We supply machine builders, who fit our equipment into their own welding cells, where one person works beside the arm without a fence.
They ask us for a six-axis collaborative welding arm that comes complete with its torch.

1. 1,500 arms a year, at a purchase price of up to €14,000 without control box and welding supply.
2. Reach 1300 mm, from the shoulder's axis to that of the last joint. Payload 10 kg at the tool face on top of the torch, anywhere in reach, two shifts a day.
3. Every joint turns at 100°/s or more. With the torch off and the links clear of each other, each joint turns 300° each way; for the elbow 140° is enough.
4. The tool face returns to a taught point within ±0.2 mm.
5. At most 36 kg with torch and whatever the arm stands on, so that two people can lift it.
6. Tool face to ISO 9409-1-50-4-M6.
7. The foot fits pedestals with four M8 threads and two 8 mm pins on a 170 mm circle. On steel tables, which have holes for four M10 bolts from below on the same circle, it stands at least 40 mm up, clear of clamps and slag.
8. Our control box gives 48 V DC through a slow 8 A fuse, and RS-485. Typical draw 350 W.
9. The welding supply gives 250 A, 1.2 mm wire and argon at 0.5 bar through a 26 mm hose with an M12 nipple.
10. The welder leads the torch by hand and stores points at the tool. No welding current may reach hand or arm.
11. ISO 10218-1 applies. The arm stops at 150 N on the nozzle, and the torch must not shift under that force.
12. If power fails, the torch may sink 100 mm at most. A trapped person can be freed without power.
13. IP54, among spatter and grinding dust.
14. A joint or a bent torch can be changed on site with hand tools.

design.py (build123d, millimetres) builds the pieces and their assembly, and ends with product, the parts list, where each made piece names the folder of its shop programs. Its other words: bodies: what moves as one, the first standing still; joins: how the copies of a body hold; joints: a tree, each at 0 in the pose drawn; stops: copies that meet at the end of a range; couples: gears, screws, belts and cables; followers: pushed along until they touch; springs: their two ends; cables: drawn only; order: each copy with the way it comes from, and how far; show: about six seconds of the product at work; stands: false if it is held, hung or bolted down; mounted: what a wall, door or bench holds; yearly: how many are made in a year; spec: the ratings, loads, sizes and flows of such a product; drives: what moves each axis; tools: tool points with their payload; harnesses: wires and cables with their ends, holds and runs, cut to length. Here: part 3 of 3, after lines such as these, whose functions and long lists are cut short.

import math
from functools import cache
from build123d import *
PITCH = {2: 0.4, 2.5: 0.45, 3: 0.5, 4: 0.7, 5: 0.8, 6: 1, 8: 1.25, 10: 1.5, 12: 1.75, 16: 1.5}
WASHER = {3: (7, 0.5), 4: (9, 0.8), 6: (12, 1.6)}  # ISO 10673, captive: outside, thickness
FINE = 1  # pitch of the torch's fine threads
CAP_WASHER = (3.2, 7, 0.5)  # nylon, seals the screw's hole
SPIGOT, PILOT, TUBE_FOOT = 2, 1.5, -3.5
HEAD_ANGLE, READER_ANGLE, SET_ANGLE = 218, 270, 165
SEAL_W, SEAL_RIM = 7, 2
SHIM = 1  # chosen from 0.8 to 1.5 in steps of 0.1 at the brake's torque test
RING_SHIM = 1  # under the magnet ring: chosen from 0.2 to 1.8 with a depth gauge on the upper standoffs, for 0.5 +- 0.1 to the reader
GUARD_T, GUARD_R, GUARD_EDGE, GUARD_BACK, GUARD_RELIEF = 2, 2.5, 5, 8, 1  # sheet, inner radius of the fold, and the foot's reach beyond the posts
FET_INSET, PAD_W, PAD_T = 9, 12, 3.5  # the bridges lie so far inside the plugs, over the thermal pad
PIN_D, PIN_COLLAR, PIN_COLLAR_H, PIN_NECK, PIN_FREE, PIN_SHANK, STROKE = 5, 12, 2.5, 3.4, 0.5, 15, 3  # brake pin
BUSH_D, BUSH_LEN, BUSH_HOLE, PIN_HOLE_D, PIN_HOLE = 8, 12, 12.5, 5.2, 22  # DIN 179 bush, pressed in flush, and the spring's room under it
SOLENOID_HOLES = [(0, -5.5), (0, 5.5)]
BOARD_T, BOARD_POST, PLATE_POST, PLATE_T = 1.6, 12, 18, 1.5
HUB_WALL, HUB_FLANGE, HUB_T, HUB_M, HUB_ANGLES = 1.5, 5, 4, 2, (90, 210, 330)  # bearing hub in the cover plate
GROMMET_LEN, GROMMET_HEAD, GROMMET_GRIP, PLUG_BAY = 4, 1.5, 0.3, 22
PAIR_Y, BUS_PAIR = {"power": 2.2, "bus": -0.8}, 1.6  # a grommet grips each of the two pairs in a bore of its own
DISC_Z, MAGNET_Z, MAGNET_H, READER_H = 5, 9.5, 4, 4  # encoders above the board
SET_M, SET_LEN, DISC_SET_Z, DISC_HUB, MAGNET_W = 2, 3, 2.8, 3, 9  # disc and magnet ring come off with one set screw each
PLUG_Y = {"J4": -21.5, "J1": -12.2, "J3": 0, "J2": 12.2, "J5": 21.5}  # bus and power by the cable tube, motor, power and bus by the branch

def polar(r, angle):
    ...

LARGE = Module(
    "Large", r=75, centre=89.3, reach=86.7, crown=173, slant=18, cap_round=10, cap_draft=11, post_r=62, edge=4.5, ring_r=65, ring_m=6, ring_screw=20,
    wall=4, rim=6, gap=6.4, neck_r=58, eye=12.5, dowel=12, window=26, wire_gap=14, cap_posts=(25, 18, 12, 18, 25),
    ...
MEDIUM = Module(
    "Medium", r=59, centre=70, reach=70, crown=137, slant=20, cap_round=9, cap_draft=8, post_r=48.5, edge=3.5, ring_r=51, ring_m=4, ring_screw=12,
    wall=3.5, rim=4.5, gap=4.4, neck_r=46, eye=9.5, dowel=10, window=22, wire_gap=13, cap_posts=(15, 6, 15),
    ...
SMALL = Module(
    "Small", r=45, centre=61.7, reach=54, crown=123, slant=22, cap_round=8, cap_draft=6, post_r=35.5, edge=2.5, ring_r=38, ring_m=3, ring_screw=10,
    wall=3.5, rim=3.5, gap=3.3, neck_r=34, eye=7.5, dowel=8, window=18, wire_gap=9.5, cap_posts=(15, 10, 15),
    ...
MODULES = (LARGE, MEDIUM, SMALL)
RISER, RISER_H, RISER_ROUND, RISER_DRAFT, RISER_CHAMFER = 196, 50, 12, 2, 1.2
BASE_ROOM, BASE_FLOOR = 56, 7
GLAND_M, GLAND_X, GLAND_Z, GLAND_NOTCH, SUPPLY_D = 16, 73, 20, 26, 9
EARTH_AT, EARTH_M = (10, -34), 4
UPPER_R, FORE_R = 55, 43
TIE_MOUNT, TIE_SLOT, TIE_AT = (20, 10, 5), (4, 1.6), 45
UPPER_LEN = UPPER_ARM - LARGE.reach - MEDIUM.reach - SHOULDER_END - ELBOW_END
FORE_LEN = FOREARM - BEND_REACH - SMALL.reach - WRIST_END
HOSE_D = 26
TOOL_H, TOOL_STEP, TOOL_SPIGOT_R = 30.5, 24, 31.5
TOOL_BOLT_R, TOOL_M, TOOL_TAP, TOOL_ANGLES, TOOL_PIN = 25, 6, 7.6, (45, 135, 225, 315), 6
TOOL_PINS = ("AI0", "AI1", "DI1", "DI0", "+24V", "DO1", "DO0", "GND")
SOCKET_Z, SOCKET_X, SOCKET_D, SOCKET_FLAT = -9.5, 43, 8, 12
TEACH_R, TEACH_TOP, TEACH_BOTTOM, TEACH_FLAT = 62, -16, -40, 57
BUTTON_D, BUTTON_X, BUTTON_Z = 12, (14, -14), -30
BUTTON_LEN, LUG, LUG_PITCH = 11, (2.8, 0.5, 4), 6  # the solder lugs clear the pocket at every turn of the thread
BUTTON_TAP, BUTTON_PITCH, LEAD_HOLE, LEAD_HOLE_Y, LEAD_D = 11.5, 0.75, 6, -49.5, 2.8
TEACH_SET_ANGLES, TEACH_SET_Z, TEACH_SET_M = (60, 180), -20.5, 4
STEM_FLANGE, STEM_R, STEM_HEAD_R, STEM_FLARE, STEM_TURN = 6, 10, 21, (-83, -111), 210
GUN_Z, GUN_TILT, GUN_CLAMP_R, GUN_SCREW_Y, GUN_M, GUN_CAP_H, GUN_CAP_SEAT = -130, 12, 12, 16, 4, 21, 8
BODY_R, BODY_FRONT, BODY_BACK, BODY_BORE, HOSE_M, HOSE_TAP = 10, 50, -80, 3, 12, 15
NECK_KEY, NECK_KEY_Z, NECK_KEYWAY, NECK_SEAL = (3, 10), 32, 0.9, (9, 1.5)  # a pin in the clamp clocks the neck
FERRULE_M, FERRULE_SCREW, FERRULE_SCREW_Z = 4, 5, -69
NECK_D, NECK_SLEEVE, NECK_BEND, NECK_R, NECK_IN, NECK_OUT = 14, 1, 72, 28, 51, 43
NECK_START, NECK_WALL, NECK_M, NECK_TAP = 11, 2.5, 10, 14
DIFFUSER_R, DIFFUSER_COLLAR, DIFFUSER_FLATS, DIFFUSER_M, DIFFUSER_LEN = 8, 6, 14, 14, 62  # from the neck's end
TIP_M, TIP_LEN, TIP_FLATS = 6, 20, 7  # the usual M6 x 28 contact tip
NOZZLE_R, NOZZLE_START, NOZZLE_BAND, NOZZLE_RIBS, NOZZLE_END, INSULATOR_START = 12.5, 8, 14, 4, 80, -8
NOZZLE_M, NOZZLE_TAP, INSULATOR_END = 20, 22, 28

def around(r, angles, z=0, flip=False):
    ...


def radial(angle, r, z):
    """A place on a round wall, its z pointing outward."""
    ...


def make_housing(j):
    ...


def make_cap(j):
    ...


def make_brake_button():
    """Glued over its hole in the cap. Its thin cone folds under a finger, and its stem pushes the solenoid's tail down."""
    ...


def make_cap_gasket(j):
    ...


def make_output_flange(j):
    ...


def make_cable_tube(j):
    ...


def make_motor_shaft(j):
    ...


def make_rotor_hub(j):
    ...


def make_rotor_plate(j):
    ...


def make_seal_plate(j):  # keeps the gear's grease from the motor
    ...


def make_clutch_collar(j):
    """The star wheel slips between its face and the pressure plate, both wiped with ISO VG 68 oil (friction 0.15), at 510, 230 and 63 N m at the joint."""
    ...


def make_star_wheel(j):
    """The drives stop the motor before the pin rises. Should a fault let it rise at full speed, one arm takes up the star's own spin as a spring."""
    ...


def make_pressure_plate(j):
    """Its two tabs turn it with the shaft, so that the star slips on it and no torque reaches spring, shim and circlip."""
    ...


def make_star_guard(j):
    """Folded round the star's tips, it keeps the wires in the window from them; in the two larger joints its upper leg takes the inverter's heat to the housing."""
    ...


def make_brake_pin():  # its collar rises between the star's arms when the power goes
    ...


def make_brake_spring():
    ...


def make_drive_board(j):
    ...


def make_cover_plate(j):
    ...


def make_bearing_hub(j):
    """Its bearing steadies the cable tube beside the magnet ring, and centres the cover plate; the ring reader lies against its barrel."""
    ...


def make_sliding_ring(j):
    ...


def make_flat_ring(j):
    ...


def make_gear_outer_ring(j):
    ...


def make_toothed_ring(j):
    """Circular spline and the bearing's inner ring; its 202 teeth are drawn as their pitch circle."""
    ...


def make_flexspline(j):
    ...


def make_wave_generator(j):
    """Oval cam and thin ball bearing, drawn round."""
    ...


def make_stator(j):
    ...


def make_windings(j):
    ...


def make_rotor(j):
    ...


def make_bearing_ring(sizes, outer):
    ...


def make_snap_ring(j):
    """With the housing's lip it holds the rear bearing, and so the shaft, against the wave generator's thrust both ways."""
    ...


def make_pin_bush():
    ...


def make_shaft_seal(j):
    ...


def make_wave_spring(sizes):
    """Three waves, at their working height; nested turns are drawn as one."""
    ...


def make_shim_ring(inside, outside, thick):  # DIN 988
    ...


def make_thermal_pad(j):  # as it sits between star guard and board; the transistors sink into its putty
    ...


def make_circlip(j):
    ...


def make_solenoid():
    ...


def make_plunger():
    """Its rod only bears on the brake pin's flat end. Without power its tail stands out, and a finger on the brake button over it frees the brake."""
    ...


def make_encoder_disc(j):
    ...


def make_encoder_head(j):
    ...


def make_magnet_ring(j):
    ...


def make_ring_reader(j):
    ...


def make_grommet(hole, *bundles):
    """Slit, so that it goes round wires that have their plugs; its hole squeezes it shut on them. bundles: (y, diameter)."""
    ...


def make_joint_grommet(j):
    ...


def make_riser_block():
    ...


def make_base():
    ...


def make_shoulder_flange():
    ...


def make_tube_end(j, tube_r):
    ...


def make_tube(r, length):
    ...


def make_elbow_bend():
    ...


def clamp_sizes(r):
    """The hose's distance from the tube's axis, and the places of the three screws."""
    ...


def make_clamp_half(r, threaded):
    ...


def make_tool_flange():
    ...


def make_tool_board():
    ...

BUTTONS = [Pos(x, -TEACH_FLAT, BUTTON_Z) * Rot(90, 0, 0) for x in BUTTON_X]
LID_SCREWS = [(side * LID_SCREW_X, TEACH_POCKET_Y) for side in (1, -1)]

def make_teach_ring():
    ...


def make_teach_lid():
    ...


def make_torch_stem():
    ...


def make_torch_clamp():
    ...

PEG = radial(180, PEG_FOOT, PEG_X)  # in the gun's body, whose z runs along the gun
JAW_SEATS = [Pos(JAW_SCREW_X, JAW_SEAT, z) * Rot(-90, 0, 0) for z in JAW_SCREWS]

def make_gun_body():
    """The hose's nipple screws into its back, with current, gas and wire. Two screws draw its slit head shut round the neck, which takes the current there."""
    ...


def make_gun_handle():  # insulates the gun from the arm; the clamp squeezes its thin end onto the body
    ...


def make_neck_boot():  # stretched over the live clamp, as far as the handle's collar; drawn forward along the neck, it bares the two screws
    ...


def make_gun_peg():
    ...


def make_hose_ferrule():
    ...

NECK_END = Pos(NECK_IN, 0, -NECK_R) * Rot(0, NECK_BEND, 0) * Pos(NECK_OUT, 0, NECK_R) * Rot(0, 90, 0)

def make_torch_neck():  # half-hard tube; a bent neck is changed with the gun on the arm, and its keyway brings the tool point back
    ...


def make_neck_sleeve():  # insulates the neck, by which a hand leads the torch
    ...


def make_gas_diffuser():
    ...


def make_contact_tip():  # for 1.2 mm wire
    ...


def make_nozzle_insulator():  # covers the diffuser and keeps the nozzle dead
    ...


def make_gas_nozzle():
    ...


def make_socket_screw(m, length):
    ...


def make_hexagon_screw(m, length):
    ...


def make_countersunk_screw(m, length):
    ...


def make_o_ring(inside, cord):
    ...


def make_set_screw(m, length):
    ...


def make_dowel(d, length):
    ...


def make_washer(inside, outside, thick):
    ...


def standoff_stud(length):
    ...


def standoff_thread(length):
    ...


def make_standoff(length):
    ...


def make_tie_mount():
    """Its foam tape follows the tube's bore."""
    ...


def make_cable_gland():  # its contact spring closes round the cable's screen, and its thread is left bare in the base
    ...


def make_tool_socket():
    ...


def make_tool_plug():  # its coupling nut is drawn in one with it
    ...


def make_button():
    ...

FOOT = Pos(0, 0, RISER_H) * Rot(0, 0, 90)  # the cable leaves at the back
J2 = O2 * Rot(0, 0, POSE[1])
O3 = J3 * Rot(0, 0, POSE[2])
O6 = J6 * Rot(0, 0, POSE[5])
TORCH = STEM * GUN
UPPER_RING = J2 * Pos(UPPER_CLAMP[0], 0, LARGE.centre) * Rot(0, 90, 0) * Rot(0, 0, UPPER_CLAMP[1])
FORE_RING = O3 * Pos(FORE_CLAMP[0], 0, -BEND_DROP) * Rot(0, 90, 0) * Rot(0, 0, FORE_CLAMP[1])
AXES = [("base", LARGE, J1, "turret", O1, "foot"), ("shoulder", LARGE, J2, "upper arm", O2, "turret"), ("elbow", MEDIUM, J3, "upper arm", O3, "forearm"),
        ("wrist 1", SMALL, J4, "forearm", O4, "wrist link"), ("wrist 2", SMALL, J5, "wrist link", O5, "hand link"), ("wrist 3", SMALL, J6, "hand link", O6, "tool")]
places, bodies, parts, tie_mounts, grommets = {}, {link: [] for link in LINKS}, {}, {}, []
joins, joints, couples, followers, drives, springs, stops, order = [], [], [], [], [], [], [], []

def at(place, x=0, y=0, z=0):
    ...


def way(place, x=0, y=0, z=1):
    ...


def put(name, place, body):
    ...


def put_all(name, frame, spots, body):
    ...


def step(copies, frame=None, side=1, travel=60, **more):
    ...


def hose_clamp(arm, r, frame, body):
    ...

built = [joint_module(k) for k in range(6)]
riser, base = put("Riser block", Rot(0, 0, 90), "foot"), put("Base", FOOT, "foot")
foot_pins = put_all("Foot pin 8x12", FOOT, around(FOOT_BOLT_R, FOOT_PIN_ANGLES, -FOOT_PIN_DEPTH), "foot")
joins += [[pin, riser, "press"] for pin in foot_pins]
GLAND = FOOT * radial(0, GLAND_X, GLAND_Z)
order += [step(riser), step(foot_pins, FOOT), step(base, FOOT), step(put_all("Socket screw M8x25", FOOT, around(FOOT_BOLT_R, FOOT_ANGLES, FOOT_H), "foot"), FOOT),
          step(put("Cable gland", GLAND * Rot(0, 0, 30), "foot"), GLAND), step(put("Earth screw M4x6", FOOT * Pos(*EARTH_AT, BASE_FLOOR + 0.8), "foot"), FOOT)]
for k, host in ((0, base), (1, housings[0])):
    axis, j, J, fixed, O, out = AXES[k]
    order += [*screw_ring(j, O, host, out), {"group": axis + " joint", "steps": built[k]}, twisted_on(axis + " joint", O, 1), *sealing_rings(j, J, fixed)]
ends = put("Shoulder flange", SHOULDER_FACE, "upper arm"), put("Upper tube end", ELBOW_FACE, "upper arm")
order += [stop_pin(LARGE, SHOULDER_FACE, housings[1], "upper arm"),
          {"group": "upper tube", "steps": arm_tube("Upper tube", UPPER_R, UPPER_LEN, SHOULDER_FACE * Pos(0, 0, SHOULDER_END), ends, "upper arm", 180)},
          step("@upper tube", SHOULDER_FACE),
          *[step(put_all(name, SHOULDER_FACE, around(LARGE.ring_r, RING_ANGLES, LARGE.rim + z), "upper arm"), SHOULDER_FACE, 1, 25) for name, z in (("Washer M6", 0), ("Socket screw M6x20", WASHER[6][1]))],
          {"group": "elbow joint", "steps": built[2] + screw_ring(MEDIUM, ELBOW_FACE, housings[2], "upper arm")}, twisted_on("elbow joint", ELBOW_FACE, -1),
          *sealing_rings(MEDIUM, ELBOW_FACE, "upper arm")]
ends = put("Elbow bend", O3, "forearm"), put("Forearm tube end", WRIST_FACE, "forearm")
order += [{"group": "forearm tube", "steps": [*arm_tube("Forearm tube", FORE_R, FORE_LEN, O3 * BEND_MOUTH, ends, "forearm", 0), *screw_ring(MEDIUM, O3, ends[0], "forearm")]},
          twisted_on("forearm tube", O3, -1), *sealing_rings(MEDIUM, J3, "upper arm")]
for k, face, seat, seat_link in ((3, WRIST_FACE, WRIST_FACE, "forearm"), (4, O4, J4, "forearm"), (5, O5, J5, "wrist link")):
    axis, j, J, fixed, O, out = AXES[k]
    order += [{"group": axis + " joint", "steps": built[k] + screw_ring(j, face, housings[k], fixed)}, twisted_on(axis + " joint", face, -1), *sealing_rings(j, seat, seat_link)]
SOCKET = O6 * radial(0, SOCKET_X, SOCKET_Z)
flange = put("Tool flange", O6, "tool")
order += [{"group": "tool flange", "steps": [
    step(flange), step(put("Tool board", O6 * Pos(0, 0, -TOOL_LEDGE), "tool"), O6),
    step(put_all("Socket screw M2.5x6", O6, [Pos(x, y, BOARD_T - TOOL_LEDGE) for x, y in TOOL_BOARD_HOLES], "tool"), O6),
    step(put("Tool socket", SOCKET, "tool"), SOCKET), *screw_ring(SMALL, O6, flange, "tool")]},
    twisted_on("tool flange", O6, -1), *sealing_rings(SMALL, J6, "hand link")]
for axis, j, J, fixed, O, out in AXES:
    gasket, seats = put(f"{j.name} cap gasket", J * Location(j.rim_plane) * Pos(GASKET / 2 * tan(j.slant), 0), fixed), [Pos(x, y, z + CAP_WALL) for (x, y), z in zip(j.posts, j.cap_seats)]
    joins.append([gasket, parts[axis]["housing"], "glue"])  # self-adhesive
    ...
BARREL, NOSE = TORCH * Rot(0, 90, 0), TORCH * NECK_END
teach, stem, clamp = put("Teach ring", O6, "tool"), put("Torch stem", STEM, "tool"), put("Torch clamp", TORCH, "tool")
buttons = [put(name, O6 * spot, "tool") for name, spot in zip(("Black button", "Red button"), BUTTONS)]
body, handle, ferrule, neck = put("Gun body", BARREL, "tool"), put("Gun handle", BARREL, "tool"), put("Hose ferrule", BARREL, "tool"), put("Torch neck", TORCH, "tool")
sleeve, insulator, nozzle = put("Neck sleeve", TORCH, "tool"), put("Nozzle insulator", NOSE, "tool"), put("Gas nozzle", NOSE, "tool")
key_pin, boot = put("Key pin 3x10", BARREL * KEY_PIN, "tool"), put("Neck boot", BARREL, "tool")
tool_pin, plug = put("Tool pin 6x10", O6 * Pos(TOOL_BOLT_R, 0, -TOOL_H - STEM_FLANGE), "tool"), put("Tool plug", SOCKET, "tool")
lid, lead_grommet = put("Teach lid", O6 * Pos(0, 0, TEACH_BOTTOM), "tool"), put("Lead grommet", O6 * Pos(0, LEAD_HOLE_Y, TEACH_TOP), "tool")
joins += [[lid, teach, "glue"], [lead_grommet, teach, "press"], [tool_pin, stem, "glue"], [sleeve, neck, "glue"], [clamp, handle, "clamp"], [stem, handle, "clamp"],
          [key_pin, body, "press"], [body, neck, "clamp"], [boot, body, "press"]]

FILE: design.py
order += [{"group": "teach ring", "steps": [step(teach), step(buttons, O6 * BUTTONS[0], 1, 20), step(lead_grommet, O6, 1, 10)]}, step("@teach ring", O6, -1, 30),
          *[step(put("Set screw M4x16", spot, "tool"), spot, 1, 25) for spot in (O6 * radial(a, SMALL.branch_r + 16, TEACH_SET_Z) for a in TEACH_SET_ANGLES)],
          step(plug, SOCKET, 1, 20), step(lid, O6, -1, 10), step(put_all("Socket screw M2.5x6", O6, [Pos(x, y, TEACH_BOTTOM) * Rot(180, 0, 0) for x, y in LID_SCREWS], "tool"), O6, -1, 15),
          {"group": "stem", "steps": [step(stem), step(tool_pin, O6, 1, 15)]}, step("@stem", O6, -1, 20),
          *[step(put("Socket screw M6x12", O6 * spot, "tool"), path=[way(O6, z=-20), way(O6, *polar(60, a), 0)])
            for a, spot in zip(TOOL_ANGLES, around(TOOL_BOLT_R, TOOL_ANGLES, -TOOL_H - STEM_FLANGE, flip=True))],
          {"group": "gun", "steps": [
              step(body), step(key_pin, TORCH, 1, 15), step(put("Neck seal", BARREL * Pos(0, 0, NECK_START - 0.4 * NECK_SEAL[1]), "tool"), BARREL), step(neck, BARREL),
              step(put_all("Socket screw M4x12", BARREL, JAW_SEATS, "tool"), BARREL * JAW_SEATS[0], 1, 25),
              step(sleeve, along=neck), step(handle, BARREL, -1, 120), step(boot, along=neck), step(ferrule, BARREL, -1),
              step(put("Socket screw M4x5", BARREL * radial(0, GUN_CLAMP_R + FERRULE_SCREW, FERRULE_SCREW_Z), "tool"), TORCH, -1, 15), step(put("Gun peg", BARREL * PEG, "tool"), TORCH, 1, 20),
              step(put("Gas diffuser", NOSE, "tool"), NOSE), step(put("Contact tip", NOSE * Pos(0, 0, DIFFUSER_LEN), "tool"), NOSE), step(insulator, NOSE, 1, 100), step(nozzle, NOSE, 1, 80)]},
          step("@gun", TORCH, -1, 20), step(clamp, TORCH, -1, 20),
          step(put_all("Socket screw M4x16", TORCH, [Pos(0, y, -GUN_CAP_SEAT) * Rot(180, 0, 0) for y in (GUN_SCREW_Y, -GUN_SCREW_Y)], "tool"), TORCH, -1, 30),
          *hose_clamp("Upper", UPPER_R, UPPER_RING, "upper arm"), *hose_clamp("Forearm", FORE_R, FORE_RING, "forearm")]

# ================================================================ wiring
harnesses = []
LANES = {"power": ("J1", "J2", 0.05), "bus": ("J4", "J5", 0.33)}  # plug by the cable tube, plug by the branch, place across the window
ARCH = {LARGE: (75, 85), MEDIUM: (60, 75), SMALL: (60, 70)}  # power, bus: from a board to the grommet in its cover
INLINE = {"power": "XT30 2", "bus": "JST SM 2"}  # the plug pairs in the base and in the elbow's bend
BASE_LOOP = {"power": ((-6, -5, 22), (-22, -26, 22), (-44, -8, 14), (-38, 26, 11)), "bus": ((8, 0, 22), (12, 18, 25), (-15, 26, 27), (-32, 4, 18))}  # the tails as they are stowed
IN_TUBE = {LARGE: (172, 147), MEDIUM: (138, 122), SMALL: (116, 104)}  # power, bus: from grommet to grommet
HELIX = {LARGE: (6.5, 2), MEDIUM: (4, 3), SMALL: (3.1, 3)}  # radius, turns: in a cable tube the supply lies in a loose helix round the bus
LEADS = {LARGE: (85, 25), MEDIUM: (80, 25), SMALL: (75, 20)}  # motor, output encoder


def socket(k, ref):
    return {"board": parts[AXES[k][0]]["drive board"], "ref": ref}


def over_board_edge(k, y, ref):
    """From the window up past the star guard and the board's flat, and over into a plug."""
    _, j, J, *_ = AXES[k]
    x, top = (j.fold_x + GUARD_R + j.r - j.wall) / 2 - 0.5, j.plate_z + (0 if ref == "J5" else 0.12 * j.r + 4)
    return [at(J, x, y, j.board_z - 2), at(J, x, y, top - 11), at(J, (x + j.plug_x) / 2, (y + PLUG_Y[ref]) / 2, top)]


def to_branch(k, lane):
    """From a drive board's plug to the face of the side branch."""
    _, j, J, *_ = AXES[k]
    _, ref, across = LANES[lane]
    return over_board_edge(k, across * j.window, ref)[::-1] + [at(J, j.r - 1, across * j.window / 2, j.centre + 2)]


def pair(lane, size, amps, plus_out, plus_in, fused=False):
    """The supply or the bus, from the plug "out" to the plug "in"."""
    if lane == "bus":
        return [["A", "out.1", "in.1", "AWG26 PTFE flex white", 0.05], ["B", "out.2", "in.2", "AWG26 PTFE flex black", 0.05]]
    return [["FUSED>+48V" if fused else "+48V", f"out.{plus_out}", f"in.{plus_in}", size + " PTFE flex red", amps],
            ["GND", f"out.{3 - plus_out}", f"in.{3 - plus_in}", size + " PTFE flex black", amps]]


for k, (axis, j, J, *_) in enumerate(AXES):
    lead_z, y, name = j.stack_top + j.coil / 2 + 0.2, -0.3 * j.window, axis.capitalize()
    harnesses += [
        {"name": name + " motor", "after": f"@{axis} cover",
         "ends": {"motor": {"on": parts[axis]["windings"], "by": "lead", "at": at(J, j.stator_r - 2, y, lead_z), "out": way(J, 1, 0, 0.8), "row": way(J, 0, 1, 0)}, "board": socket(k, "J3")},
         "runs": [["motor", LEADS[j][0], *over_board_edge(k, y - 2, "J3"), "board"]],
         "wires": [[net, f"motor.{n}", f"board.{n}", f"{j.phase_wire} silicone {colour}", j.amps] for n, net, colour in zip((1, 2, 3), "UVW", ("red", "white", "black"))]},
        {"name": name + " encoder", "after": f"@{axis} cover",
         "ends": {"reader": {"on": parts[axis]["ring reader"], "by": "lead", "at": at(J, 0, -j.reader_x - 6, j.plate_z - 2.5), "out": way(J, 0, -1, 0), "row": way(J, 1, 0, 0)}, "board": socket(k, "J6")},
         "runs": [["reader", LEADS[j][1], "board"]],
         "wires": [[net, f"reader.{n + 1}", f"board.{n + 1}", "AWG30 PTFE " + colour, 0.03] for n, (net, colour) in enumerate((("+3V3", "red"), ("GND", "black"), ("CLK", "yellow"), ("DATA", "green")))]}]


def twisted(*via):
    return {"via": list(via), "cover": "twisted"}


def through_joint(k, lane, end):
    """From joint k's plug to the grommet in its cover, and on to that in its flange; the joint's turning is taken up between these two."""
    _, j, J, *_ = AXES[k]
    top, y = j.plate_z + PLATE_T + HUB_T, PLUG_Y[LANES[lane][0]]
    (r, turns), free = HELIX[j], top - TUBE_FOOT - 2 * GROMMET_LEN
    helix = [at(J, *polar(r, 90 + a), top - GROMMET_LEN - free * a / (360 * turns)) for a in range(120, 360 * turns - 60, 60) if lane == "power"]
    return twisted(end, ARCH[j][lane == "bus"], at(J, 0.85 * j.plug_x, 0.85 * y, top + 10), at(J, 0.4 * j.plug_x, 0.4 * y, top + 15), "cover",
                   IN_TUBE[j][lane == "bus"], *helix, "flange")


def board_plug(k, lane, by_branch, **more):
    return {**socket(k, LANES[lane][by_branch]), "keyed": "a marker sleeve with the socket's number", **more}


def inline_plug(place, body, lane, side, mate, **more):
    return {"by": INLINE[lane], "at": at(place), "out": way(place, side, 0, 0), "row": way(place, 0, 1, 0), "body": body, "mates": mate, **more}


def ties(link, lane):
    return {tie: {"tie": copy, "at": at(place, 0, PAIR_Y[lane], TIE_MOUNT[2] + 2.2), "along": way(place, 1, 0, 0)} for tie, (copy, place) in zip(("first tie", "second tie"), tie_mounts[link])}


def into_branch(hold, length, k, lane, end):
    return twisted(hold, length, *to_branch(k, lane)[::-1], end)


# Supply and bus run side by side, each as a twisted pair of its own from plug to plug. The pairs of the base and elbow joints are laid, and their grommets closed,
# on the bench; they end in plugs, on tails so long that these are mated while the joint is still a hand's width off its seat, and are stowed in the base and the bend.
IN_BASE = {"power": FOOT * Pos(-5, 40, BASE_FLOOR + 4), "bus": FOOT * Pos(-5, -12, BASE_FLOOR + 4.5)}
IN_BEND = {"power": O3 * Pos(5, 15, -55), "bus": O3 * Pos(5, -15, -55)}
for n, lane in enumerate(LANES):
    heavy, closed = pair(lane, "AWG18", LARGE.line_amps, LARGE.plus_pin, LARGE.plus_pin), [g[lane]["flange"]["by"] for g in grommets]
    to_tool = ([at(O6, 12, -8, -10), at(O6, 16, 2, -11)], [at(O6, -4, -15, -9), at(O6, -12, -14, -10)])[n]
    harnesses += [
        {"name": f"Base {lane}", "after": closed[0], "holds": grommets[0][lane], "wires": heavy,
         "ends": {"out": inline_plug(IN_BASE[lane], "foot", lane, -1, f"Supply.{lane}", after="@base joint"), "in": board_plug(0, lane, False)},
         "runs": [through_joint(0, lane, "in"), twisted("flange", (145, 130)[n], *(at(FOOT, *p) for p in BASE_LOOP[lane]), "out")]},
        {"name": f"Shoulder {lane}", "after": closed[1], "holds": grommets[1][lane], "wires": heavy,
         "ends": {"out": board_plug(0, lane, True, after="@shoulder joint"), "in": board_plug(1, lane, False)},
         "runs": [through_joint(1, lane, "in"), into_branch("flange", (100, 85)[n], 0, lane, "out")]},
        {"name": f"Upper arm {lane}", "after": tie_mounts["upper arm"][1][0], "holds": ties("upper arm", lane), "wires": heavy,
         "ends": {"out": board_plug(1, lane, True, after="@upper tube"), "in": board_plug(2, lane, True, after="@elbow joint")},
         "runs": [into_branch("first tie", (175, 165)[n], 1, lane, "out"), twisted("first tie", 350, "second tie"), into_branch("second tie", (165, 160)[n], 2, lane, "in")]},
        {"name": f"Elbow {lane}", "after": closed[2], "holds": grommets[2][lane], "wires": pair(lane, "AWG20", MEDIUM.line_amps, MEDIUM.plus_pin, MEDIUM.plus_pin, fused=True),
         "ends": {"out": board_plug(2, lane, False), "in": inline_plug(IN_BEND[lane], "forearm", lane, -1, f"Forearm {lane}.out", after="@forearm tube")},
         "runs": [through_joint(2, lane, "out"), twisted("flange", 90, at(O3, -18, (8, -8)[n], -25), at(IN_BEND[lane], -30, 0, 7), "in")]},
        {"name": f"Forearm {lane}", "after": tie_mounts["forearm"][1][0], "holds": ties("forearm", lane), "wires": pair(lane, "AWG20", MEDIUM.line_amps, MEDIUM.plus_pin, SMALL.plus_pin),
         "ends": {"out": inline_plug(IN_BEND[lane], "forearm", lane, 1, f"Elbow {lane}.in", after="@forearm tube"), "in": board_plug(3, lane, True, after="@wrist 1 joint")},
         "runs": [twisted("out", 115, "first tie", 349, "second tie"), into_branch("second tie", (145, 140)[n], 3, lane, "in")]},
        *({"name": f"Wrist {k - 2} {lane}", "after": closed[k - 1], "holds": grommets[k - 1][lane], "wires": pair(lane, "AWG22", SMALL.line_amps, SMALL.plus_pin, SMALL.plus_pin, fused=True),
           "ends": {"out": board_plug(k - 1, lane, False), "in": board_plug(k, lane, True, after=f"@{AXES[k][0]} joint")},
           "runs": [through_joint(k - 1, lane, "out"), into_branch("flange", (75, 70)[n], k, lane, "in")]} for k in (4, 5)),
        {"name": f"Tool {lane}", "after": closed[5], "holds": grommets[5][lane], "wires": pair(lane, "AWG22", 0.5, SMALL.plus_pin, 1, fused=True),
         "ends": {"out": board_plug(5, lane, False), "in": {"board": "Tool board-1", "ref": LANES[lane][0]}},
         "runs": [through_joint(5, lane, "out"), twisted("flange", 55, *to_tool, "in")]}]

CORES = (("+48V", "red", 7), ("GND", "black", 7), ("PE", "green-yellow", 0), ("A", "white 0.14 mm2", 0.05), ("B", "black 0.14 mm2", 0.05))
harnesses += [
    {"name": "Supply", "after": "Earth screw M4x6-1",  # fitted while the base is open; its screen ends in the gland, and its plugs, which don't pass the gland, go on afterwards
     "ends": {"control box": {"by": "open", "at": at(FOOT, 420, 0, SUPPLY_D / 2 + 0.2 - RISER_H), "out": way(FOOT, -1, 0, 0)},
              "jacket": {"by": "strip", "on": base, "at": at(FOOT, BASE_ROOM - 4, 0, GLAND_Z), "along": way(FOOT, -1, 0, 0)},
              "earth": {"on": "Earth screw M4x6-1", "by": "ring M4", "at": at(FOOT, *EARTH_AT, BASE_FLOOR), "out": way(FOOT, 1, 1, 0), "row": way(FOOT)},
              **{lane: inline_plug(IN_BASE[lane], "foot", lane, 1, f"Base {lane}.out", fitted_in_place=True) for lane in LANES}},
     "holds": {"gland": {"by": "Cable gland-1", "at": at(GLAND, z=10), "along": way(GLAND, z=-1)}},
     "runs": [["control box", 347, "gland", 31, "jacket"], ["jacket", 52, "earth"], twisted("jacket", 75, "power"), twisted("jacket", 60, "bus")],
     "cables": [{"kind": "5x0.85 screened robot cable", "d": SUPPLY_D, "from": "control box", "to": "jacket", "cores": [[net, str(n + 1), str(n + 1), colour, amps] for n, (net, colour, amps) in enumerate(CORES)]}],
     "wires": [["PE", "jacket.3", "earth.1", "AWG18 silicone green-yellow"],
               *([net, f"jacket.{core}", pin.replace("in", lane), *rest] for lane, cores in zip(LANES, ((1, 2), (4, 5)))
                 for core, (net, _, pin, *rest) in zip(cores, pair(lane, "AWG18", LARGE.line_amps, LARGE.plus_pin, LARGE.plus_pin)))]},
    {"name": "Tool socket", "after": "Tool socket-1",
     "ends": {"socket": {"on": "Tool socket-1", "by": "lead", "at": at(SOCKET, z=-9), "out": way(SOCKET, z=-1), "pins": {str(n + 1): at(SOCKET, *polar(2 * (n < 7), 360 / 7 * n), -9) for n in range(8)}},
              "board": {"board": "Tool board-1", "ref": "J3", "fitted_in_place": True}},
     "runs": [["socket", 28, "board"]],
     "wires": [[net, f"socket.{n + 1}", f"board.{n + 1}", "AWG28 PTFE " + colour, 0.6 if net in ("+24V", "GND") else 0.1]
               for n, (net, colour) in enumerate(zip(TOOL_PINS, "white brown green yellow grey pink blue red".split()))]},
    {"name": "Teach buttons", "after": plug,
     "ends": {"plug": {"on": "Tool socket-1", "drawn": plug, "by": "M8 8", "at": at(SOCKET, 0, -14, 12), "out": way(O6, 0, -1, 0)},
              **{name: {"on": button, "by": "solder", "at": at(O6 * spot, z=-BUTTON_LEN - LUG[2]), "out": way(O6 * spot, z=-1), "row": way(O6), "pitch": LUG_PITCH}
                 for name, button, spot in zip(("black", "red"), buttons, BUTTONS)}},
     "holds": {"grommet": {"by": lead_grommet, "at": at(O6, 0, LEAD_HOLE_Y, TEACH_TOP - 1), "along": way(O6)}},
     "runs": [{"via": ["plug", 85, at(O6, 45, -38, -8), at(O6, 12, -51, -5), "grommet"], "cover": "grey sleeve"},
              *(["grommet", 32, at(O6, 0, -47, -28), at(O6, 0.4 * x, -38.5, BUTTON_Z), name] for name, x in zip(("black", "red"), BUTTON_X))],
     "wires": [["+24V", "plug.5", "black.1", "AWG26 brown", 0.01], ["DI0", "plug.4", "black.2", "AWG26 yellow", 0.01],
               ["+24V", "plug.5", "red.1", "AWG26 white", 0.01], ["DI1", "plug.3", "red.2", "AWG26 green", 0.01]]}]

# ================================================================ list of pieces
BRIGHT, GREY, BLUE = "aluminium", "#77787a paint", "#93bdd6 plastic"

ALLOY, CAST = "aluminium 6061-T6", "aluminium A356"  # used as cast: its threads are 1.7 diameters long or more, and the brake pin has a bush
pieces = {}


def made(name, material, finish, **more):
    pieces[name] = {"folder": name.lower().replace(" ", "_"), "material": material, "finish": finish, **more}


def bought(name, what, material, finish, grams, **more):
    pieces[name] = {"bought": what, "material": material, "finish": finish, "grams": round(grams, 1), **more}


def thread(m, x, y, start, end, male=False, pitch=None):
    return {"male": male, "d": m, "pitch": pitch or PITCH[m], "from": [x, y, start], "to": [x, y, end]}


def set_thread(r, wall, z):
    return {**thread(SET_M, 0, 0, 0, 0), "from": [*polar(r + wall, SET_ANGLE), z], "to": [*polar(r, SET_ANGLE), z]}


def wave_spring(name, use, inner, outer, thick, high, force, turns):
    kind = "wave spring washer" if turns == 1 else f"nested wave spring of {turns} turns"
    bought(name, f"{kind} {inner} x {outer} x {thick}, {use}, {force} N at {high} mm", "spring steel", "bright steel", (outer ** 2 - inner ** 2) * thick * turns / 162, flexible=turns == 1)


def ball_bearing(name, inside, outside, wide):
    for side, share in (("inner", 0.15), ("outer", 0.4)):
        bought(f"{name} {side} ring", f"thin section ball bearing {inside} x {outside} x {wide}, sealed", "bearing steel", "bright steel", share * (outside ** 2 - inside ** 2) * wide / 130)


for j in MODULES:
    n, (d, outside, _) = j.name, j.bearing
    made(f"{n} housing", CAST, GREY)
    made(f"{n} cap", "ABS", BLUE)
    made(f"{n} cap gasket", "foam", "black rubber")  # closed-cell EPDM
    made(f"{n} flat ring", "rubber NBR", "black rubber")
    made(f"{n} sliding ring", "PTFE", "white plastic", flexible=True)
    for name in ("output flange", "cable tube", "seal plate", "bearing hub"):
        made(f"{n} {name}", ALLOY, BRIGHT)
    made(f"{n} motor shaft", "alloy steel 42CrMo4", "steel")
    made(f"{n} rotor hub", "steel C45", "steel")
    made(f"{n} rotor plate", "stainless steel 304", "stainless steel")
    made(f"{n} clutch collar", "phosphor bronze", "bronze")
    made(f"{n} star wheel", "spring steel", "steel")
    made(f"{n} pressure plate", "phosphor bronze", "bronze")
    made(f"{n} star guard", "aluminium 1050-H14", BRIGHT)
    made(f"{n} cover plate", "aluminium 5052-H32", BRIGHT)
    made(f"{n} drive board", "FR4", "green")
    gear = f"strain wave reducer, hat unit {j.gear} with crossed roller bearing, 100 to 1, outside {2 * j.gear_r:g}"
    bought(f"{n} gear outer ring", gear, "bearing steel", "grey steel", 0.35 * j.gear_grams)
    bought(f"{n} flexspline", gear, "alloy steel", "blackened steel", 0.06 * j.gear_grams)
    bought(f"{n} wave generator", gear, "alloy steel", "bright steel", 0.12 * j.gear_grams)
    bought(f"{n} toothed ring", gear, "alloy steel", "steel", 0.47 * j.gear_grams, threads=[thread(j.gear_m, *polar(j.spline_bolt_r, a), j.gear_z, j.race_z) for a in j.gear_angles])
    motor = f"frameless torque motor {2 * j.stator_r:g} x {j.stack}, bore {2 * j.rotor_r:g}, 48 V, {j.motor}"
    bought(f"{n} stator", motor, "laminated silicon steel", "steel", j.motor_grams[0])
    bought(f"{n} windings", motor, "copper, potted", "copper", j.motor_grams[1])
    bought(f"{n} rotor", motor, "steel ring with neodymium magnets", "nickel", j.motor_grams[2])
    ball_bearing(f"{n} bearing", *j.bearing)
    ball_bearing(f"{n} tube bearing", *j.tube_bearing)
    bought(f"{n} snap ring", f"plain snap ring for bores SB {outside}, {j.snap[1]} thick, groove {j.snap[0]}", "spring steel", "blackened steel", outside * j.snap[1] * j.snap[2] / 44, flexible=True)
    bought(f"{n} shaft seal", f"rotary shaft seal {2 * j.land_r:g} x {2 * j.seal_r:g} x {SEAL_W}, type A, nbr", "rubber NBR", "black rubber", j.seal_r / 2.5)
    wave_spring(f"{n} bearing spring", f"for {outside} mm bore", *j.preload)
    wave_spring(f"{n} clutch spring", f"for {d} mm shaft", *j.clutch)
    bought(f"{n} shim ring", f"shim ring {d} x {j.clutch[1]} x {SHIM}, steel, DIN 988", "steel", "steel", (j.clutch[1] ** 2 - d ** 2) * SHIM / 162)
    bought(f"{n} encoder shim", f"shim ring {j.tube_bearing[0]} x {j.ring_shim} x {RING_SHIM}, steel, DIN 988", "steel", "steel", (j.ring_shim ** 2 - j.tube_bearing[0] ** 2) * RING_SHIM / 162)
    if j.pad:
        bought(f"{n} thermal pad", f"thermal gap pad {PAD_W} x {j.pad} x {PAD_T}, soft silicone putty, insulating, 5 W/mK", "silicone", "grey rubber", PAD_W * j.pad * PAD_T / 320)
    bought(f"{n} circlip", f"shaft circlip DIN 471 {d} x {j.clip[1]}", "spring steel", "blackened steel", d / 10, flexible=True)
    encoder = f"optical incremental encoder, disc {2 * j.disc_r:g} on a hub of bore {d}, with fork head for boards, 3.3 V"
    bought(f"{n} encoder disc", encoder, "aluminium", "blackened steel", d / 3, threads=[set_thread(j.shaft_r, DISC_HUB, DISC_SET_Z)])
    bought(f"{n} encoder head", encoder, "PBT", "#6b4a38 plastic", 3)
    bought(f"{n} magnet ring", f"magnetic absolute encoder ring {2 * (j.journal_r + MAGNET_W):g}, bore {2 * j.journal_r:g} H6", "stainless steel", "dark grey plastic", 2.6 * j.journal_r,
           threads=[set_thread(j.journal_r, MAGNET_W, MAGNET_H / 2)])
    bought(f"{n} ring reader", f"magnetic absolute encoder read head for ring {2 * (j.journal_r + MAGNET_W):g}, self-calibrating, 19 bit SSI, 3.3 V", "PBT", "black plastic", 2,
           threads=[thread(2, x, y, 0, -READER_H) for x, y in j.reader_holes])
    bought(f"{n} grommet", f"slit rubber grommet for a {2 * j.tube_bore:g} hole, bores {j.bundle} and {BUS_PAIR}", "rubber", "black rubber", j.tube_bore ** 2 / 45)
made("Brake pin", "tool steel O1", "bright steel")
made("Brake spring", "spring steel", "steel")
made("Brake button", "rubber NBR", "black rubber")
bought("Pin bush", f"hardened drill bush DIN 179 A {PIN_D} x {BUSH_LEN}, outside {BUSH_D} n6", "hardened steel", "bright steel", 2.9)
made("Riser block", CAST, "#d6c04a paint")
made("Elbow bend", CAST, GREY)
for name in ("Base", "Shoulder flange", "Upper tube", "Upper tube end", "Forearm tube", "Forearm tube end", "Tool flange", "Teach ring", "Torch stem", "Torch clamp",
             "Upper clamp strap", "Upper clamp saddle", "Forearm clamp strap", "Forearm clamp saddle"):
    made(name, ALLOY, BRIGHT)
made("Tool board", "FR4", "green")
made("Gun body", "brass C360", "brass")
made("Gun handle", "phenolic laminate", "black plastic")
made("Gun peg", "phenolic laminate", "black plastic")
made("Neck boot", "silicone", "black rubber")
made("Teach lid", "aluminium 5052-H32", BRIGHT)
made("Hose ferrule", ALLOY, BRIGHT)
made("Torch neck", "copper", "copper", threads=[{"male": False, "d": NECK_M, "pitch": FINE, "from": at(NECK_END), "to": at(NECK_END, z=-NECK_TAP)}])
bought("Neck sleeve", f"silicone glass-fibre insulating sleeving, bore {NECK_D}, wall {NECK_SLEEVE}, 250 C", "silicone", "#b0694a plastic", 6)
bought("Neck seal", f"O-ring {NECK_SEAL[0]} x {NECK_SEAL[1]}, FKM", "rubber FKM", "black rubber", 0.1)
bought("Gas diffuser", f"MIG tip holder and gas diffuser M{NECK_M} x {FINE} to M{TIP_M}, 250 A", "brass", "brass", 60,
       threads=[thread(NECK_M, 0, 0, -2, -2 - NECK_M, True, FINE), thread(DIFFUSER_M, 0, 0, DIFFUSER_COLLAR + 2, INSULATOR_END, True, FINE), thread(TIP_M, 0, 0, DIFFUSER_LEN, DIFFUSER_LEN - 9)])
bought("Contact tip", f"MIG contact tip M{TIP_M} x 28 for 1.2 mm wire, CuCrZr", "copper", "copper", 9, threads=[thread(TIP_M, 0, 0, -2, -2 - TIP_M, True)])
bought("Nozzle insulator", "MIG nozzle insulator, 250 A, with brass threads inside and outside, 500 C", "mica glass silicone laminate, brass", "brass", 25,
       threads=[thread(DIFFUSER_M, 0, 0, DIFFUSER_COLLAR, INSULATOR_END, pitch=FINE), thread(NOZZLE_M, 0, 0, NOZZLE_START + 2, INSULATOR_END, True, FINE)])
bought("Gas nozzle", f"MIG gas nozzle, straight, bore {NOZZLE_M - FINE}, screw-on, 250 A", "copper", "copper", 130, threads=[thread(NOZZLE_M, 0, 0, NOZZLE_START, NOZZLE_START + NOZZLE_TAP, pitch=FINE)])
bought("Lead grommet", f"rubber grommet for a {LEAD_HOLE} hole, bore {LEAD_D}", "rubber", "black rubber", 0.2)
coil = "push solenoid 24 V, 3 W, frame 16 x 16 x 11, stroke 3, captive plunger, with solder pins"  # a 48 V pulse pulls it in with 2.4 N; held at 95 mA it gives 2.3 N, cold (18 V) or at 120 C (25 V)
bought("Brake solenoid", coil, "zinc steel", "zinc steel", 12, threads=[thread(2, x, y, 0, 4.2) for x, y in SOLENOID_HOLES])
bought("Solenoid plunger", coil, "nickel-plated steel", "steel", 2)
bought("Tie mount", "self-adhesive cable tie mount 20 x 10", "PA6", "white plastic", 0.5)
bought("Cable gland", "EMC cable gland M16 x 1.5 for 9 mm screened cable", "nickel-plated brass", "nickel", 24, threads=[thread(GLAND_M, 0, 0, 0, -6, True)])
bought("Tool socket", "M8 panel connector, 8 pins, 30 V 1.5 A, with leads", "nickel-plated brass", "nickel", 5, threads=[thread(SOCKET_D, 0, 0, a, b, True, 1) for a, b in ((0, -9), (2, 8))])
bought("Tool plug", "M8 angled plug, 8 pins, 30 V 1.5 A", "nickel-plated brass", "nickel", 6, threads=[thread(SOCKET_D, 0, 0, 2.5, 8, pitch=1)])
for colour in ("Black", "Red"):
    bought(f"{colour} button", f"panel push button 12 mm, {colour.lower()}, momentary, 24 V 0.1 A", "PA6", f"{colour.lower()} plastic", 5, threads=[thread(BUTTON_D, 0, 0, 0, -8, True, BUTTON_PITCH)])
for j in MODULES:
    m, length = j.ring_m, j.ring_screw
    bought(f"Hexagon screw M{m}x{length}", f"hexagon screw with captive washer ISO 10644 M{m} x {length}, 8.8", "steel", "zinc steel", m * m * (length + 3.5 * m) / 210,
           threads=[thread(m, 0, 0, 0, WASHER[m][1] - length, True)])
pieces["Cap washer"] = {"bought": "NYLON M3"}
STANDOFFS = (6, 10, 12, 15, 18, 25)
for h in STANDOFFS:
    bought(f"Standoff M3x{h}", f"hexagon standoff M3 x {h}, male and female, stud {standoff_stud(h)}, 5 across flats", "nickel-plated brass", "nickel", 0.17 * h,
           threads=[thread(3, 0, 0, 0, -standoff_stud(h), True), thread(3, 0, 0, h, h - standoff_thread(h))])
for name in places:
    kind, size = name.rsplit(" ", 1) if " " in name else (name, "")
    standard = {"Socket screw": "ISO4762", "Earth screw": "ISO4762", "Tube screw": "ISO10642", "Set screw": "ISO4026", "Stop pin": "ISO2338", "Foot pin": "ISO2338", "Tool pin": "ISO2338",
                "Key pin": "ISO2338", "Washer": "ISO7089"}
    if kind in standard:
        pieces[name] = {"bought": f"{standard[kind]} {size}"}


def move(angles, seconds, **more):
    return {"move": {axis[0]: angle for axis, angle in zip(AXES, angles)}, "seconds": seconds, **more}


def copies(name, piece):
    return [place * piece for place in places[name]]


if __name__ == "__main__":
    assembly = Compound(children=[
        *copies("Brake spring", make_brake_spring()),  # Brake spring
        *copies("Brake pin", make_brake_pin()),  # Brake pin
        *copies("Pin bush", make_pin_bush()),  # Pin bush
        *copies("Brake solenoid", make_solenoid()),  # Brake solenoid
        *copies("Solenoid plunger", make_plunger()),  # Solenoid plunger
        *copies("Brake button", make_brake_button()),  # Brake button
        *copies("Riser block", make_riser_block()),  # Riser block
        *copies("Base", make_base()),  # Base
        *copies("Cable gland", make_cable_gland()),  # Cable gland
        *copies("Shoulder flange", make_shoulder_flange()),  # Shoulder flange
        *copies("Upper tube end", make_tube_end(MEDIUM, UPPER_R)),  # Upper tube end
        *copies("Upper tube", make_tube(UPPER_R, UPPER_LEN)),  # Upper tube
        *copies("Tie mount", make_tie_mount()),  # Tie mount
        *copies("Elbow bend", make_elbow_bend()),  # Elbow bend
        *copies("Forearm tube end", make_tube_end(SMALL, FORE_R)),  # Forearm tube end
        *copies("Forearm tube", make_tube(FORE_R, FORE_LEN)),  # Forearm tube
        *copies("Tool flange", make_tool_flange()),  # Tool flange
        *copies("Tool board", make_tool_board()),  # Tool board
        *copies("Tool socket", make_tool_socket()),  # Tool socket
        *copies("Cap washer", make_washer(*CAP_WASHER)),  # Cap washer
        *copies("Washer M6", make_washer(6.4, *WASHER[6])),  # Washer M6
        *copies("Teach ring", make_teach_ring()),  # Teach ring
        *copies("Teach lid", make_teach_lid()),  # Teach lid
        *copies("Lead grommet", make_grommet(LEAD_HOLE, (0, LEAD_D))),  # Lead grommet
        *copies("Torch stem", make_torch_stem()),  # Torch stem
        *copies("Torch clamp", make_torch_clamp()),  # Torch clamp
        *copies("Black button", make_button()),  # Black button
        *copies("Red button", make_button()),  # Red button
        *copies("Gun body", make_gun_body()),  # Gun body
        *copies("Gun handle", make_gun_handle()),  # Gun handle
        *copies("Gun peg", make_gun_peg()),  # Gun peg
        *copies("Hose ferrule", make_hose_ferrule()),  # Hose ferrule
        *copies("Torch neck", make_torch_neck()),  # Torch neck
        *copies("Neck sleeve", make_neck_sleeve()),  # Neck sleeve
        *copies("Neck boot", make_neck_boot()),  # Neck boot
        *copies("Neck seal", make_o_ring(*NECK_SEAL)),  # Neck seal
        *copies("Nozzle insulator", make_nozzle_insulator()),  # Nozzle insulator
        *copies("Gas nozzle", make_gas_nozzle()),  # Gas nozzle
        *copies("Tool plug", make_tool_plug()),  # Tool plug
        *copies("Gas diffuser", make_gas_diffuser()),  # Gas diffuser
        *copies("Contact tip", make_contact_tip()),  # Contact tip
        *copies("Upper clamp strap", make_clamp_half(UPPER_R, False)),  # Upper clamp strap
        *copies("Upper clamp saddle", make_clamp_half(UPPER_R, True)),  # Upper clamp saddle
        *copies("Forearm clamp strap", make_clamp_half(FORE_R, False)),  # Forearm clamp strap
        *copies("Forearm clamp saddle", make_clamp_half(FORE_R, True)),  # Forearm clamp saddle
        *copies("Large housing", make_housing(LARGE)),  # Large housing
        *copies("Large stator", make_stator(LARGE)),  # Large stator
        *copies("Large windings", make_windings(LARGE)),  # Large windings
        *copies("Large bearing spring", make_wave_spring(LARGE.preload)),  # Large bearing spring
        *copies("Large motor shaft", make_motor_shaft(LARGE)),  # Large motor shaft
        *copies("Large rotor hub", make_rotor_hub(LARGE)),  # Large rotor hub
        *copies("Large rotor", make_rotor(LARGE)),  # Large rotor
        *copies("Large rotor plate", make_rotor_plate(LARGE)),  # Large rotor plate
        *copies("Large bearing inner ring", make_bearing_ring(LARGE.bearing, False)),  # Large bearing inner ring
        *copies("Large bearing outer ring", make_bearing_ring(LARGE.bearing, True)),  # Large bearing outer ring
        *copies("Large snap ring", make_snap_ring(LARGE)),  # Large snap ring
        *copies("Large seal plate", make_seal_plate(LARGE)),  # Large seal plate
        *copies("Large shaft seal", make_shaft_seal(LARGE)),  # Large shaft seal
        *copies("Large gear outer ring", make_gear_outer_ring(LARGE)),  # Large gear outer ring
        *copies("Large flexspline", make_flexspline(LARGE)),  # Large flexspline
        *copies("Large toothed ring", make_toothed_ring(LARGE)),  # Large toothed ring
        *copies("Large wave generator", make_wave_generator(LARGE)),  # Large wave generator
        *copies("Large output flange", make_output_flange(LARGE)),  # Large output flange
        *copies("Large cable tube", make_cable_tube(LARGE)),  # Large cable tube
        *copies("Large clutch collar", make_clutch_collar(LARGE)),  # Large clutch collar
        *copies("Large star wheel", make_star_wheel(LARGE)),  # Large star wheel
        *copies("Large clutch spring", make_wave_spring(LARGE.clutch)),  # Large clutch spring
        *copies("Large pressure plate", make_pressure_plate(LARGE)),  # Large pressure plate
        *copies("Large star guard", make_star_guard(LARGE)),  # Large star guard
        *copies("Large thermal pad", make_thermal_pad(LARGE)),  # Large thermal pad
        *copies("Large shim ring", make_shim_ring(LARGE.bearing[0], LARGE.clutch[1], SHIM)),  # Large shim ring
        *copies("Large encoder shim", make_shim_ring(LARGE.tube_bearing[0], LARGE.ring_shim, RING_SHIM)),  # Large encoder shim
        *copies("Large circlip", make_circlip(LARGE)),  # Large circlip
        *copies("Large drive board", make_drive_board(LARGE)),  # Large drive board
        *copies("Large encoder head", make_encoder_head(LARGE)),  # Large encoder head
        *copies("Large encoder disc", make_encoder_disc(LARGE)),  # Large encoder disc
        *copies("Large magnet ring", make_magnet_ring(LARGE)),  # Large magnet ring
        *copies("Large cover plate", make_cover_plate(LARGE)),  # Large cover plate
        *copies("Large bearing hub", make_bearing_hub(LARGE)),  # Large bearing hub
        *copies("Large tube bearing inner ring", make_bearing_ring(LARGE.tube_bearing, False)),  # Large tube bearing inner ring
        *copies("Large tube bearing outer ring", make_bearing_ring(LARGE.tube_bearing, True)),  # Large tube bearing outer ring
        *copies("Large grommet", make_joint_grommet(LARGE)),  # Large grommet
        *copies("Large ring reader", make_ring_reader(LARGE)),  # Large ring reader
        *copies("Large sliding ring", make_sliding_ring(LARGE)),  # Large sliding ring
        *copies("Large flat ring", make_flat_ring(LARGE)),  # Large flat ring
        *copies("Large cap gasket", make_cap_gasket(LARGE)),  # Large cap gasket
        *copies("Large cap", make_cap(LARGE)),  # Large cap
        *copies("Medium housing", make_housing(MEDIUM)),  # Medium housing
        *copies("Medium stator", make_stator(MEDIUM)),  # Medium stator
        *copies("Medium windings", make_windings(MEDIUM)),  # Medium windings
        *copies("Medium bearing spring", make_wave_spring(MEDIUM.preload)),  # Medium bearing spring
        *copies("Medium motor shaft", make_motor_shaft(MEDIUM)),  # Medium motor shaft
        *copies("Medium rotor hub", make_rotor_hub(MEDIUM)),  # Medium rotor hub
        *copies("Medium rotor", make_rotor(MEDIUM)),  # Medium rotor
        *copies("Medium rotor plate", make_rotor_plate(MEDIUM)),  # Medium rotor plate
        *copies("Medium bearing inner ring", make_bearing_ring(MEDIUM.bearing, False)),  # Medium bearing inner ring
        *copies("Medium bearing outer ring", make_bearing_ring(MEDIUM.bearing, True)),  # Medium bearing outer ring
        *copies("Medium snap ring", make_snap_ring(MEDIUM)),  # Medium snap ring
        *copies("Medium seal plate", make_seal_plate(MEDIUM)),  # Medium seal plate
        *copies("Medium shaft seal", make_shaft_seal(MEDIUM)),  # Medium shaft seal
        *copies("Medium gear outer ring", make_gear_outer_ring(MEDIUM)),  # Medium gear outer ring
        *copies("Medium flexspline", make_flexspline(MEDIUM)),  # Medium flexspline
        *copies("Medium toothed ring", make_toothed_ring(MEDIUM)),  # Medium toothed ring
        *copies("Medium wave generator", make_wave_generator(MEDIUM)),  # Medium wave generator
        *copies("Medium output flange", make_output_flange(MEDIUM)),  # Medium output flange
        *copies("Medium cable tube", make_cable_tube(MEDIUM)),  # Medium cable tube
        *copies("Medium clutch collar", make_clutch_collar(MEDIUM)),  # Medium clutch collar
        *copies("Medium star wheel", make_star_wheel(MEDIUM)),  # Medium star wheel
        *copies("Medium clutch spring", make_wave_spring(MEDIUM.clutch)),  # Medium clutch spring
        *copies("Medium pressure plate", make_pressure_plate(MEDIUM)),  # Medium pressure plate
        *copies("Medium star guard", make_star_guard(MEDIUM)),  # Medium star guard
        *copies("Medium thermal pad", make_thermal_pad(MEDIUM)),  # Medium thermal pad
        *copies("Medium shim ring", make_shim_ring(MEDIUM.bearing[0], MEDIUM.clutch[1], SHIM)),  # Medium shim ring
        *copies("Medium encoder shim", make_shim_ring(MEDIUM.tube_bearing[0], MEDIUM.ring_shim, RING_SHIM)),  # Medium encoder shim
        *copies("Medium circlip", make_circlip(MEDIUM)),  # Medium circlip
        *copies("Medium drive board", make_drive_board(MEDIUM)),  # Medium drive board
        *copies("Medium encoder head", make_encoder_head(MEDIUM)),  # Medium encoder head
        *copies("Medium encoder disc", make_encoder_disc(MEDIUM)),  # Medium encoder disc
        *copies("Medium magnet ring", make_magnet_ring(MEDIUM)),  # Medium magnet ring
        *copies("Medium cover plate", make_cover_plate(MEDIUM)),  # Medium cover plate
        *copies("Medium bearing hub", make_bearing_hub(MEDIUM)),  # Medium bearing hub
        *copies("Medium tube bearing inner ring", make_bearing_ring(MEDIUM.tube_bearing, False)),  # Medium tube bearing inner ring
        *copies("Medium tube bearing outer ring", make_bearing_ring(MEDIUM.tube_bearing, True)),  # Medium tube bearing outer ring
        *copies("Medium grommet", make_joint_grommet(MEDIUM)),  # Medium grommet
        *copies("Medium ring reader", make_ring_reader(MEDIUM)),  # Medium ring reader
        *copies("Medium sliding ring", make_sliding_ring(MEDIUM)),  # Medium sliding ring
        *copies("Medium flat ring", make_flat_ring(MEDIUM)),  # Medium flat ring
        *copies("Medium cap gasket", make_cap_gasket(MEDIUM)),  # Medium cap gasket
        *copies("Medium cap", make_cap(MEDIUM)),  # Medium cap
        *copies("Small housing", make_housing(SMALL)),  # Small housing
        *copies("Small stator", make_stator(SMALL)),  # Small stator
        *copies("Small windings", make_windings(SMALL)),  # Small windings
        *copies("Small bearing spring", make_wave_spring(SMALL.preload)),  # Small bearing spring
        *copies("Small motor shaft", make_motor_shaft(SMALL)),  # Small motor shaft
        *copies("Small rotor hub", make_rotor_hub(SMALL)),  # Small rotor hub
        *copies("Small rotor", make_rotor(SMALL)),  # Small rotor
        *copies("Small rotor plate", make_rotor_plate(SMALL)),  # Small rotor plate
        *copies("Small bearing inner ring", make_bearing_ring(SMALL.bearing, False)),  # Small bearing inner ring
        *copies("Small bearing outer ring", make_bearing_ring(SMALL.bearing, True)),  # Small bearing outer ring
        *copies("Small snap ring", make_snap_ring(SMALL)),  # Small snap ring
        *copies("Small seal plate", make_seal_plate(SMALL)),  # Small seal plate
        *copies("Small shaft seal", make_shaft_seal(SMALL)),  # Small shaft seal
        *copies("Small gear outer ring", make_gear_outer_ring(SMALL)),  # Small gear outer ring
        *copies("Small flexspline", make_flexspline(SMALL)),  # Small flexspline
        *copies("Small toothed ring", make_toothed_ring(SMALL)),  # Small toothed ring
        *copies("Small wave generator", make_wave_generator(SMALL)),  # Small wave generator
        *copies("Small output flange", make_output_flange(SMALL)),  # Small output flange
        *copies("Small cable tube", make_cable_tube(SMALL)),  # Small cable tube
        *copies("Small clutch collar", make_clutch_collar(SMALL)),  # Small clutch collar
        *copies("Small star wheel", make_star_wheel(SMALL)),  # Small star wheel
        *copies("Small clutch spring", make_wave_spring(SMALL.clutch)),  # Small clutch spring
        *copies("Small pressure plate", make_pressure_plate(SMALL)),  # Small pressure plate
        *copies("Small star guard", make_star_guard(SMALL)),  # Small star guard
        *copies("Small shim ring", make_shim_ring(SMALL.bearing[0], SMALL.clutch[1], SHIM)),  # Small shim ring
        *copies("Small encoder shim", make_shim_ring(SMALL.tube_bearing[0], SMALL.ring_shim, RING_SHIM)),  # Small encoder shim
        *copies("Small circlip", make_circlip(SMALL)),  # Small circlip
        *copies("Small drive board", make_drive_board(SMALL)),  # Small drive board
        *copies("Small encoder head", make_encoder_head(SMALL)),  # Small encoder head
        *copies("Small encoder disc", make_encoder_disc(SMALL)),  # Small encoder disc
        *copies("Small magnet ring", make_magnet_ring(SMALL)),  # Small magnet ring
        *copies("Small cover plate", make_cover_plate(SMALL)),  # Small cover plate
        *copies("Small bearing hub", make_bearing_hub(SMALL)),  # Small bearing hub
        *copies("Small tube bearing inner ring", make_bearing_ring(SMALL.tube_bearing, False)),  # Small tube bearing inner ring
        *copies("Small tube bearing outer ring", make_bearing_ring(SMALL.tube_bearing, True)),  # Small tube bearing outer ring
        *copies("Small grommet", make_joint_grommet(SMALL)),  # Small grommet
        *copies("Small ring reader", make_ring_reader(SMALL)),  # Small ring reader
        *copies("Small sliding ring", make_sliding_ring(SMALL)),  # Small sliding ring
        *copies("Small flat ring", make_flat_ring(SMALL)),  # Small flat ring
        *copies("Small cap gasket", make_cap_gasket(SMALL)),  # Small cap gasket
        *copies("Small cap", make_cap(SMALL)),  # Small cap
        *copies("Earth screw M4x6", make_socket_screw(4, 6)),  # Earth screw M4x6
        *copies("Foot pin 8x12", make_dowel(8, 12)),  # Foot pin 8x12
        *copies("Hexagon screw M3x10", make_hexagon_screw(3, 10)),  # Hexagon screw M3x10
        *copies("Hexagon screw M4x12", make_hexagon_screw(4, 12)),  # Hexagon screw M4x12
        *copies("Hexagon screw M6x20", make_hexagon_screw(6, 20)),  # Hexagon screw M6x20
        *copies("Key pin 3x10", make_dowel(*NECK_KEY)),  # Key pin 3x10
        *copies("Set screw M2x3", make_set_screw(2, 3)),  # Set screw M2x3
        *copies("Set screw M4x16", make_set_screw(4, 16)),  # Set screw M4x16
        *copies("Socket screw M2.5x6", make_socket_screw(2.5, 6)),  # Socket screw M2.5x6
        *copies("Socket screw M2x5", make_socket_screw(2, 5)),  # Socket screw M2x5
        *copies("Socket screw M3x12", make_socket_screw(3, 12)),  # Socket screw M3x12
        *copies("Socket screw M3x22", make_socket_screw(3, 22)),  # Socket screw M3x22
        *copies("Socket screw M3x6", make_socket_screw(3, 6)),  # Socket screw M3x6
        *copies("Socket screw M4x5", make_socket_screw(4, 5)),  # Socket screw M4x5
        *copies("Socket screw M4x12", make_socket_screw(4, 12)),  # Socket screw M4x12
        *copies("Socket screw M4x16", make_socket_screw(4, 16)),  # Socket screw M4x16
        *copies("Socket screw M4x25", make_socket_screw(4, 25)),  # Socket screw M4x25
        *copies("Socket screw M5x16", make_socket_screw(5, 16)),  # Socket screw M5x16
        *copies("Socket screw M5x20", make_socket_screw(5, 20)),  # Socket screw M5x20
        *copies("Socket screw M5x35", make_socket_screw(5, 35)),  # Socket screw M5x35
        *copies("Socket screw M6x12", make_socket_screw(6, 12)),  # Socket screw M6x12
        *copies("Socket screw M6x20", make_socket_screw(6, 20)),  # Socket screw M6x20
        *copies("Socket screw M8x25", make_socket_screw(8, 25)),  # Socket screw M8x25
        *copies("Standoff M3x10", make_standoff(10)),  # Standoff M3x10
        *copies("Standoff M3x12", make_standoff(12)),  # Standoff M3x12

        *copies("Standoff M3x15", make_standoff(15)),  # Standoff M3x15
        *copies("Standoff M3x18", make_standoff(18)),  # Standoff M3x18
        *copies("Standoff M3x25", make_standoff(25)),  # Standoff M3x25
        *copies("Standoff M3x6", make_standoff(6)),  # Standoff M3x6
        *copies("Stop pin 3x8", make_dowel(3, 8)),  # Stop pin 3x8
        *copies("Stop pin 4x10", make_dowel(4, 10)),  # Stop pin 4x10
        *copies("Stop pin 6x12", make_dowel(6, 12)),  # Stop pin 6x12
        *copies("Tool pin 6x10", make_dowel(6, 10)),  # Tool pin 6x10
        *copies("Tube screw M3x6", make_countersunk_screw(3, 6)),  # Tube screw M3x6
    ])

SEAM = [(-3, -9.5, 8.3, -1, -0.3, 3), (-5, -16.9, 16.9, 0.5, -0.6, 5), (-6.4, -23.2, 25.9, 3.1, -0.7, 6.4)]  # a straight weld of 250 mm, the torch held at one angle
LIFTED, FULL_REACH = (-6.4, -7.4, 34.8, 27.9, -0.7, 6.4), (40, -76, 162, 86, 25, 40)
UPPER_EYE, FORE_EYE = clamp_sizes(UPPER_R)[0], clamp_sizes(FORE_R)[0]
product = {
    "name": "Six-axis collaborative welding arm, 1300 mm, 10 kg",
    "yearly": 1500,
    "pieces": pieces, "bodies": bodies, "joins": joins, "joints": joints, "couples": couples, "followers": followers, "drives": drives, "springs": springs, "stops": stops, "order": order,
    "tools": [{"on": flange, "at": at(O6, z=-TOOL_H), "payload_kg": 10}],
    # 48 V (PELV), 7 A typical and 15 A for seconds, comes through a T8 A fuse in the control box. It runs with the RS-485 pair from the gland to each drive board in turn
    # (harnesses "Supply", "... power" and "... bus") and ends at the tool board. Where the wire gets thinner, the board that feeds it has a fuse: T6.3 A at the elbow, T4 A in the wrists.
    # On these boards the two supply leads can't be swapped: a wrist takes a 3-way Nano-Fit in (way 3 empty) and a 2-way out, the elbow a female XT30 plug in and a male one out.
    # The emergency stop is of category 1: the drives ramp down, and then the control box's relay cuts the 48 V, leaves the braking resistor on the arm's side, and shorts the bus.
    # A board that loses bus or supply brakes its motor, which feeds it meanwhile, and lets the brake pin go below 300 rpm. The second channel is a monostable with a bus receiver
    # of its own: 0.5 s after the traffic ends it turns the gates and the solenoid off. A second processor checks speed and current against the limits sent on the bus, and clears it at once.
    # The earth core ends on a bare face of the base, and goes on to the links, as a functional earth, through masked mating faces, gears and the tubes' countersunk screws.
    # Each drive board makes 12 V (gate drivers) and 3.3 V (processor, bus, encoders), and chops the 48 V to a steady 95 mA for its solenoid. Its inverter feeds the motor through J3 ("... motor";
    # 23, 16 and 8 A for seconds at peak torque), the output encoder comes in at J6 ("... encoder"), and the solenoid and the motor encoder's head are soldered to it.
    # The tool board makes 24 V, 0.6 A for the M8 socket ("Tool socket"); the two teach buttons close its digital inputs ("Teach buttons").
    "harnesses": harnesses,
    # The welding hose (250 A, gas and wire) belongs to the welding supply, and slides in its two clamps; with it and the torch fitted, the program keeps the axes short of
    # their full turns. The current runs through body, neck, diffuser and tip, and returns by the work's own lead. The hose is only drawn, without nipple and liner
    "cables": [{"d": HOSE_D - 1, "finish": "black rubber", "through": [
        ["foot", [-260, 330, 13], [0.35, -1, 0]], ["foot", [-185, 110, 70], [0.25, -0.7, 0.7]],
        ["upper arm", at(UPPER_RING, UPPER_EYE), way(UPPER_RING)],
        ["upper arm", at(J2, 600, 115, -45), way(J2, 1, -0.1, -0.6)],
        ["forearm", at(O3, -45, 25, -112), way(O3, 0.7, 0.75, -0.2)],
        ["forearm", at(O3, 85, 70, -118), way(O3, 1, 0.05, -0.03)],
        ["forearm", at(FORE_RING, FORE_EYE), way(FORE_RING)],
        ["forearm", at(O3, 550, -5, -138), way(O3, 1, -0.5, -0.05)],
        ["tool", at(TORCH, -135, 130, 50), way(TORCH, -0.8, -0.5, -0.45)],
        ["tool", at(TORCH, -203, 35, 5), way(TORCH, -0.1, -1, -0.2)],
        ["tool", at(TORCH, BODY_BACK), way(TORCH, 1, 0, 0)]]}],
    "show": [*(move(angles, 0.7, steady=True) for angles in SEAM), move(LIFTED, 0.6), move(FULL_REACH, 1.8), move([0] * 6, 1.8)],
    "stands": False, "mounted": [riser],
    "spec": {"grams": 28900 + 3500,  # the arm, and an estimate for riser block, teach ring, torch and hose clamps
             "volts": 48, "watts": 350, "ip": 54, "mates": [[flange, "PCD 50"], [base, "PCD 170"]],
             "loads": [{"on": nozzle, "newtons": 150, "way": way(NOSE, 0, 1, 0), "at": at(NOSE, z=NOZZLE_END)}],  # the force at which the arm stops
             "flows": [{"of": "argon gas", "bar": 0.5, "in": at(BARREL, z=BODY_BACK + 2), "out": at(NOSE, 6.5, 0, NOZZLE_END - 3), "bore": 1.8}]},
}
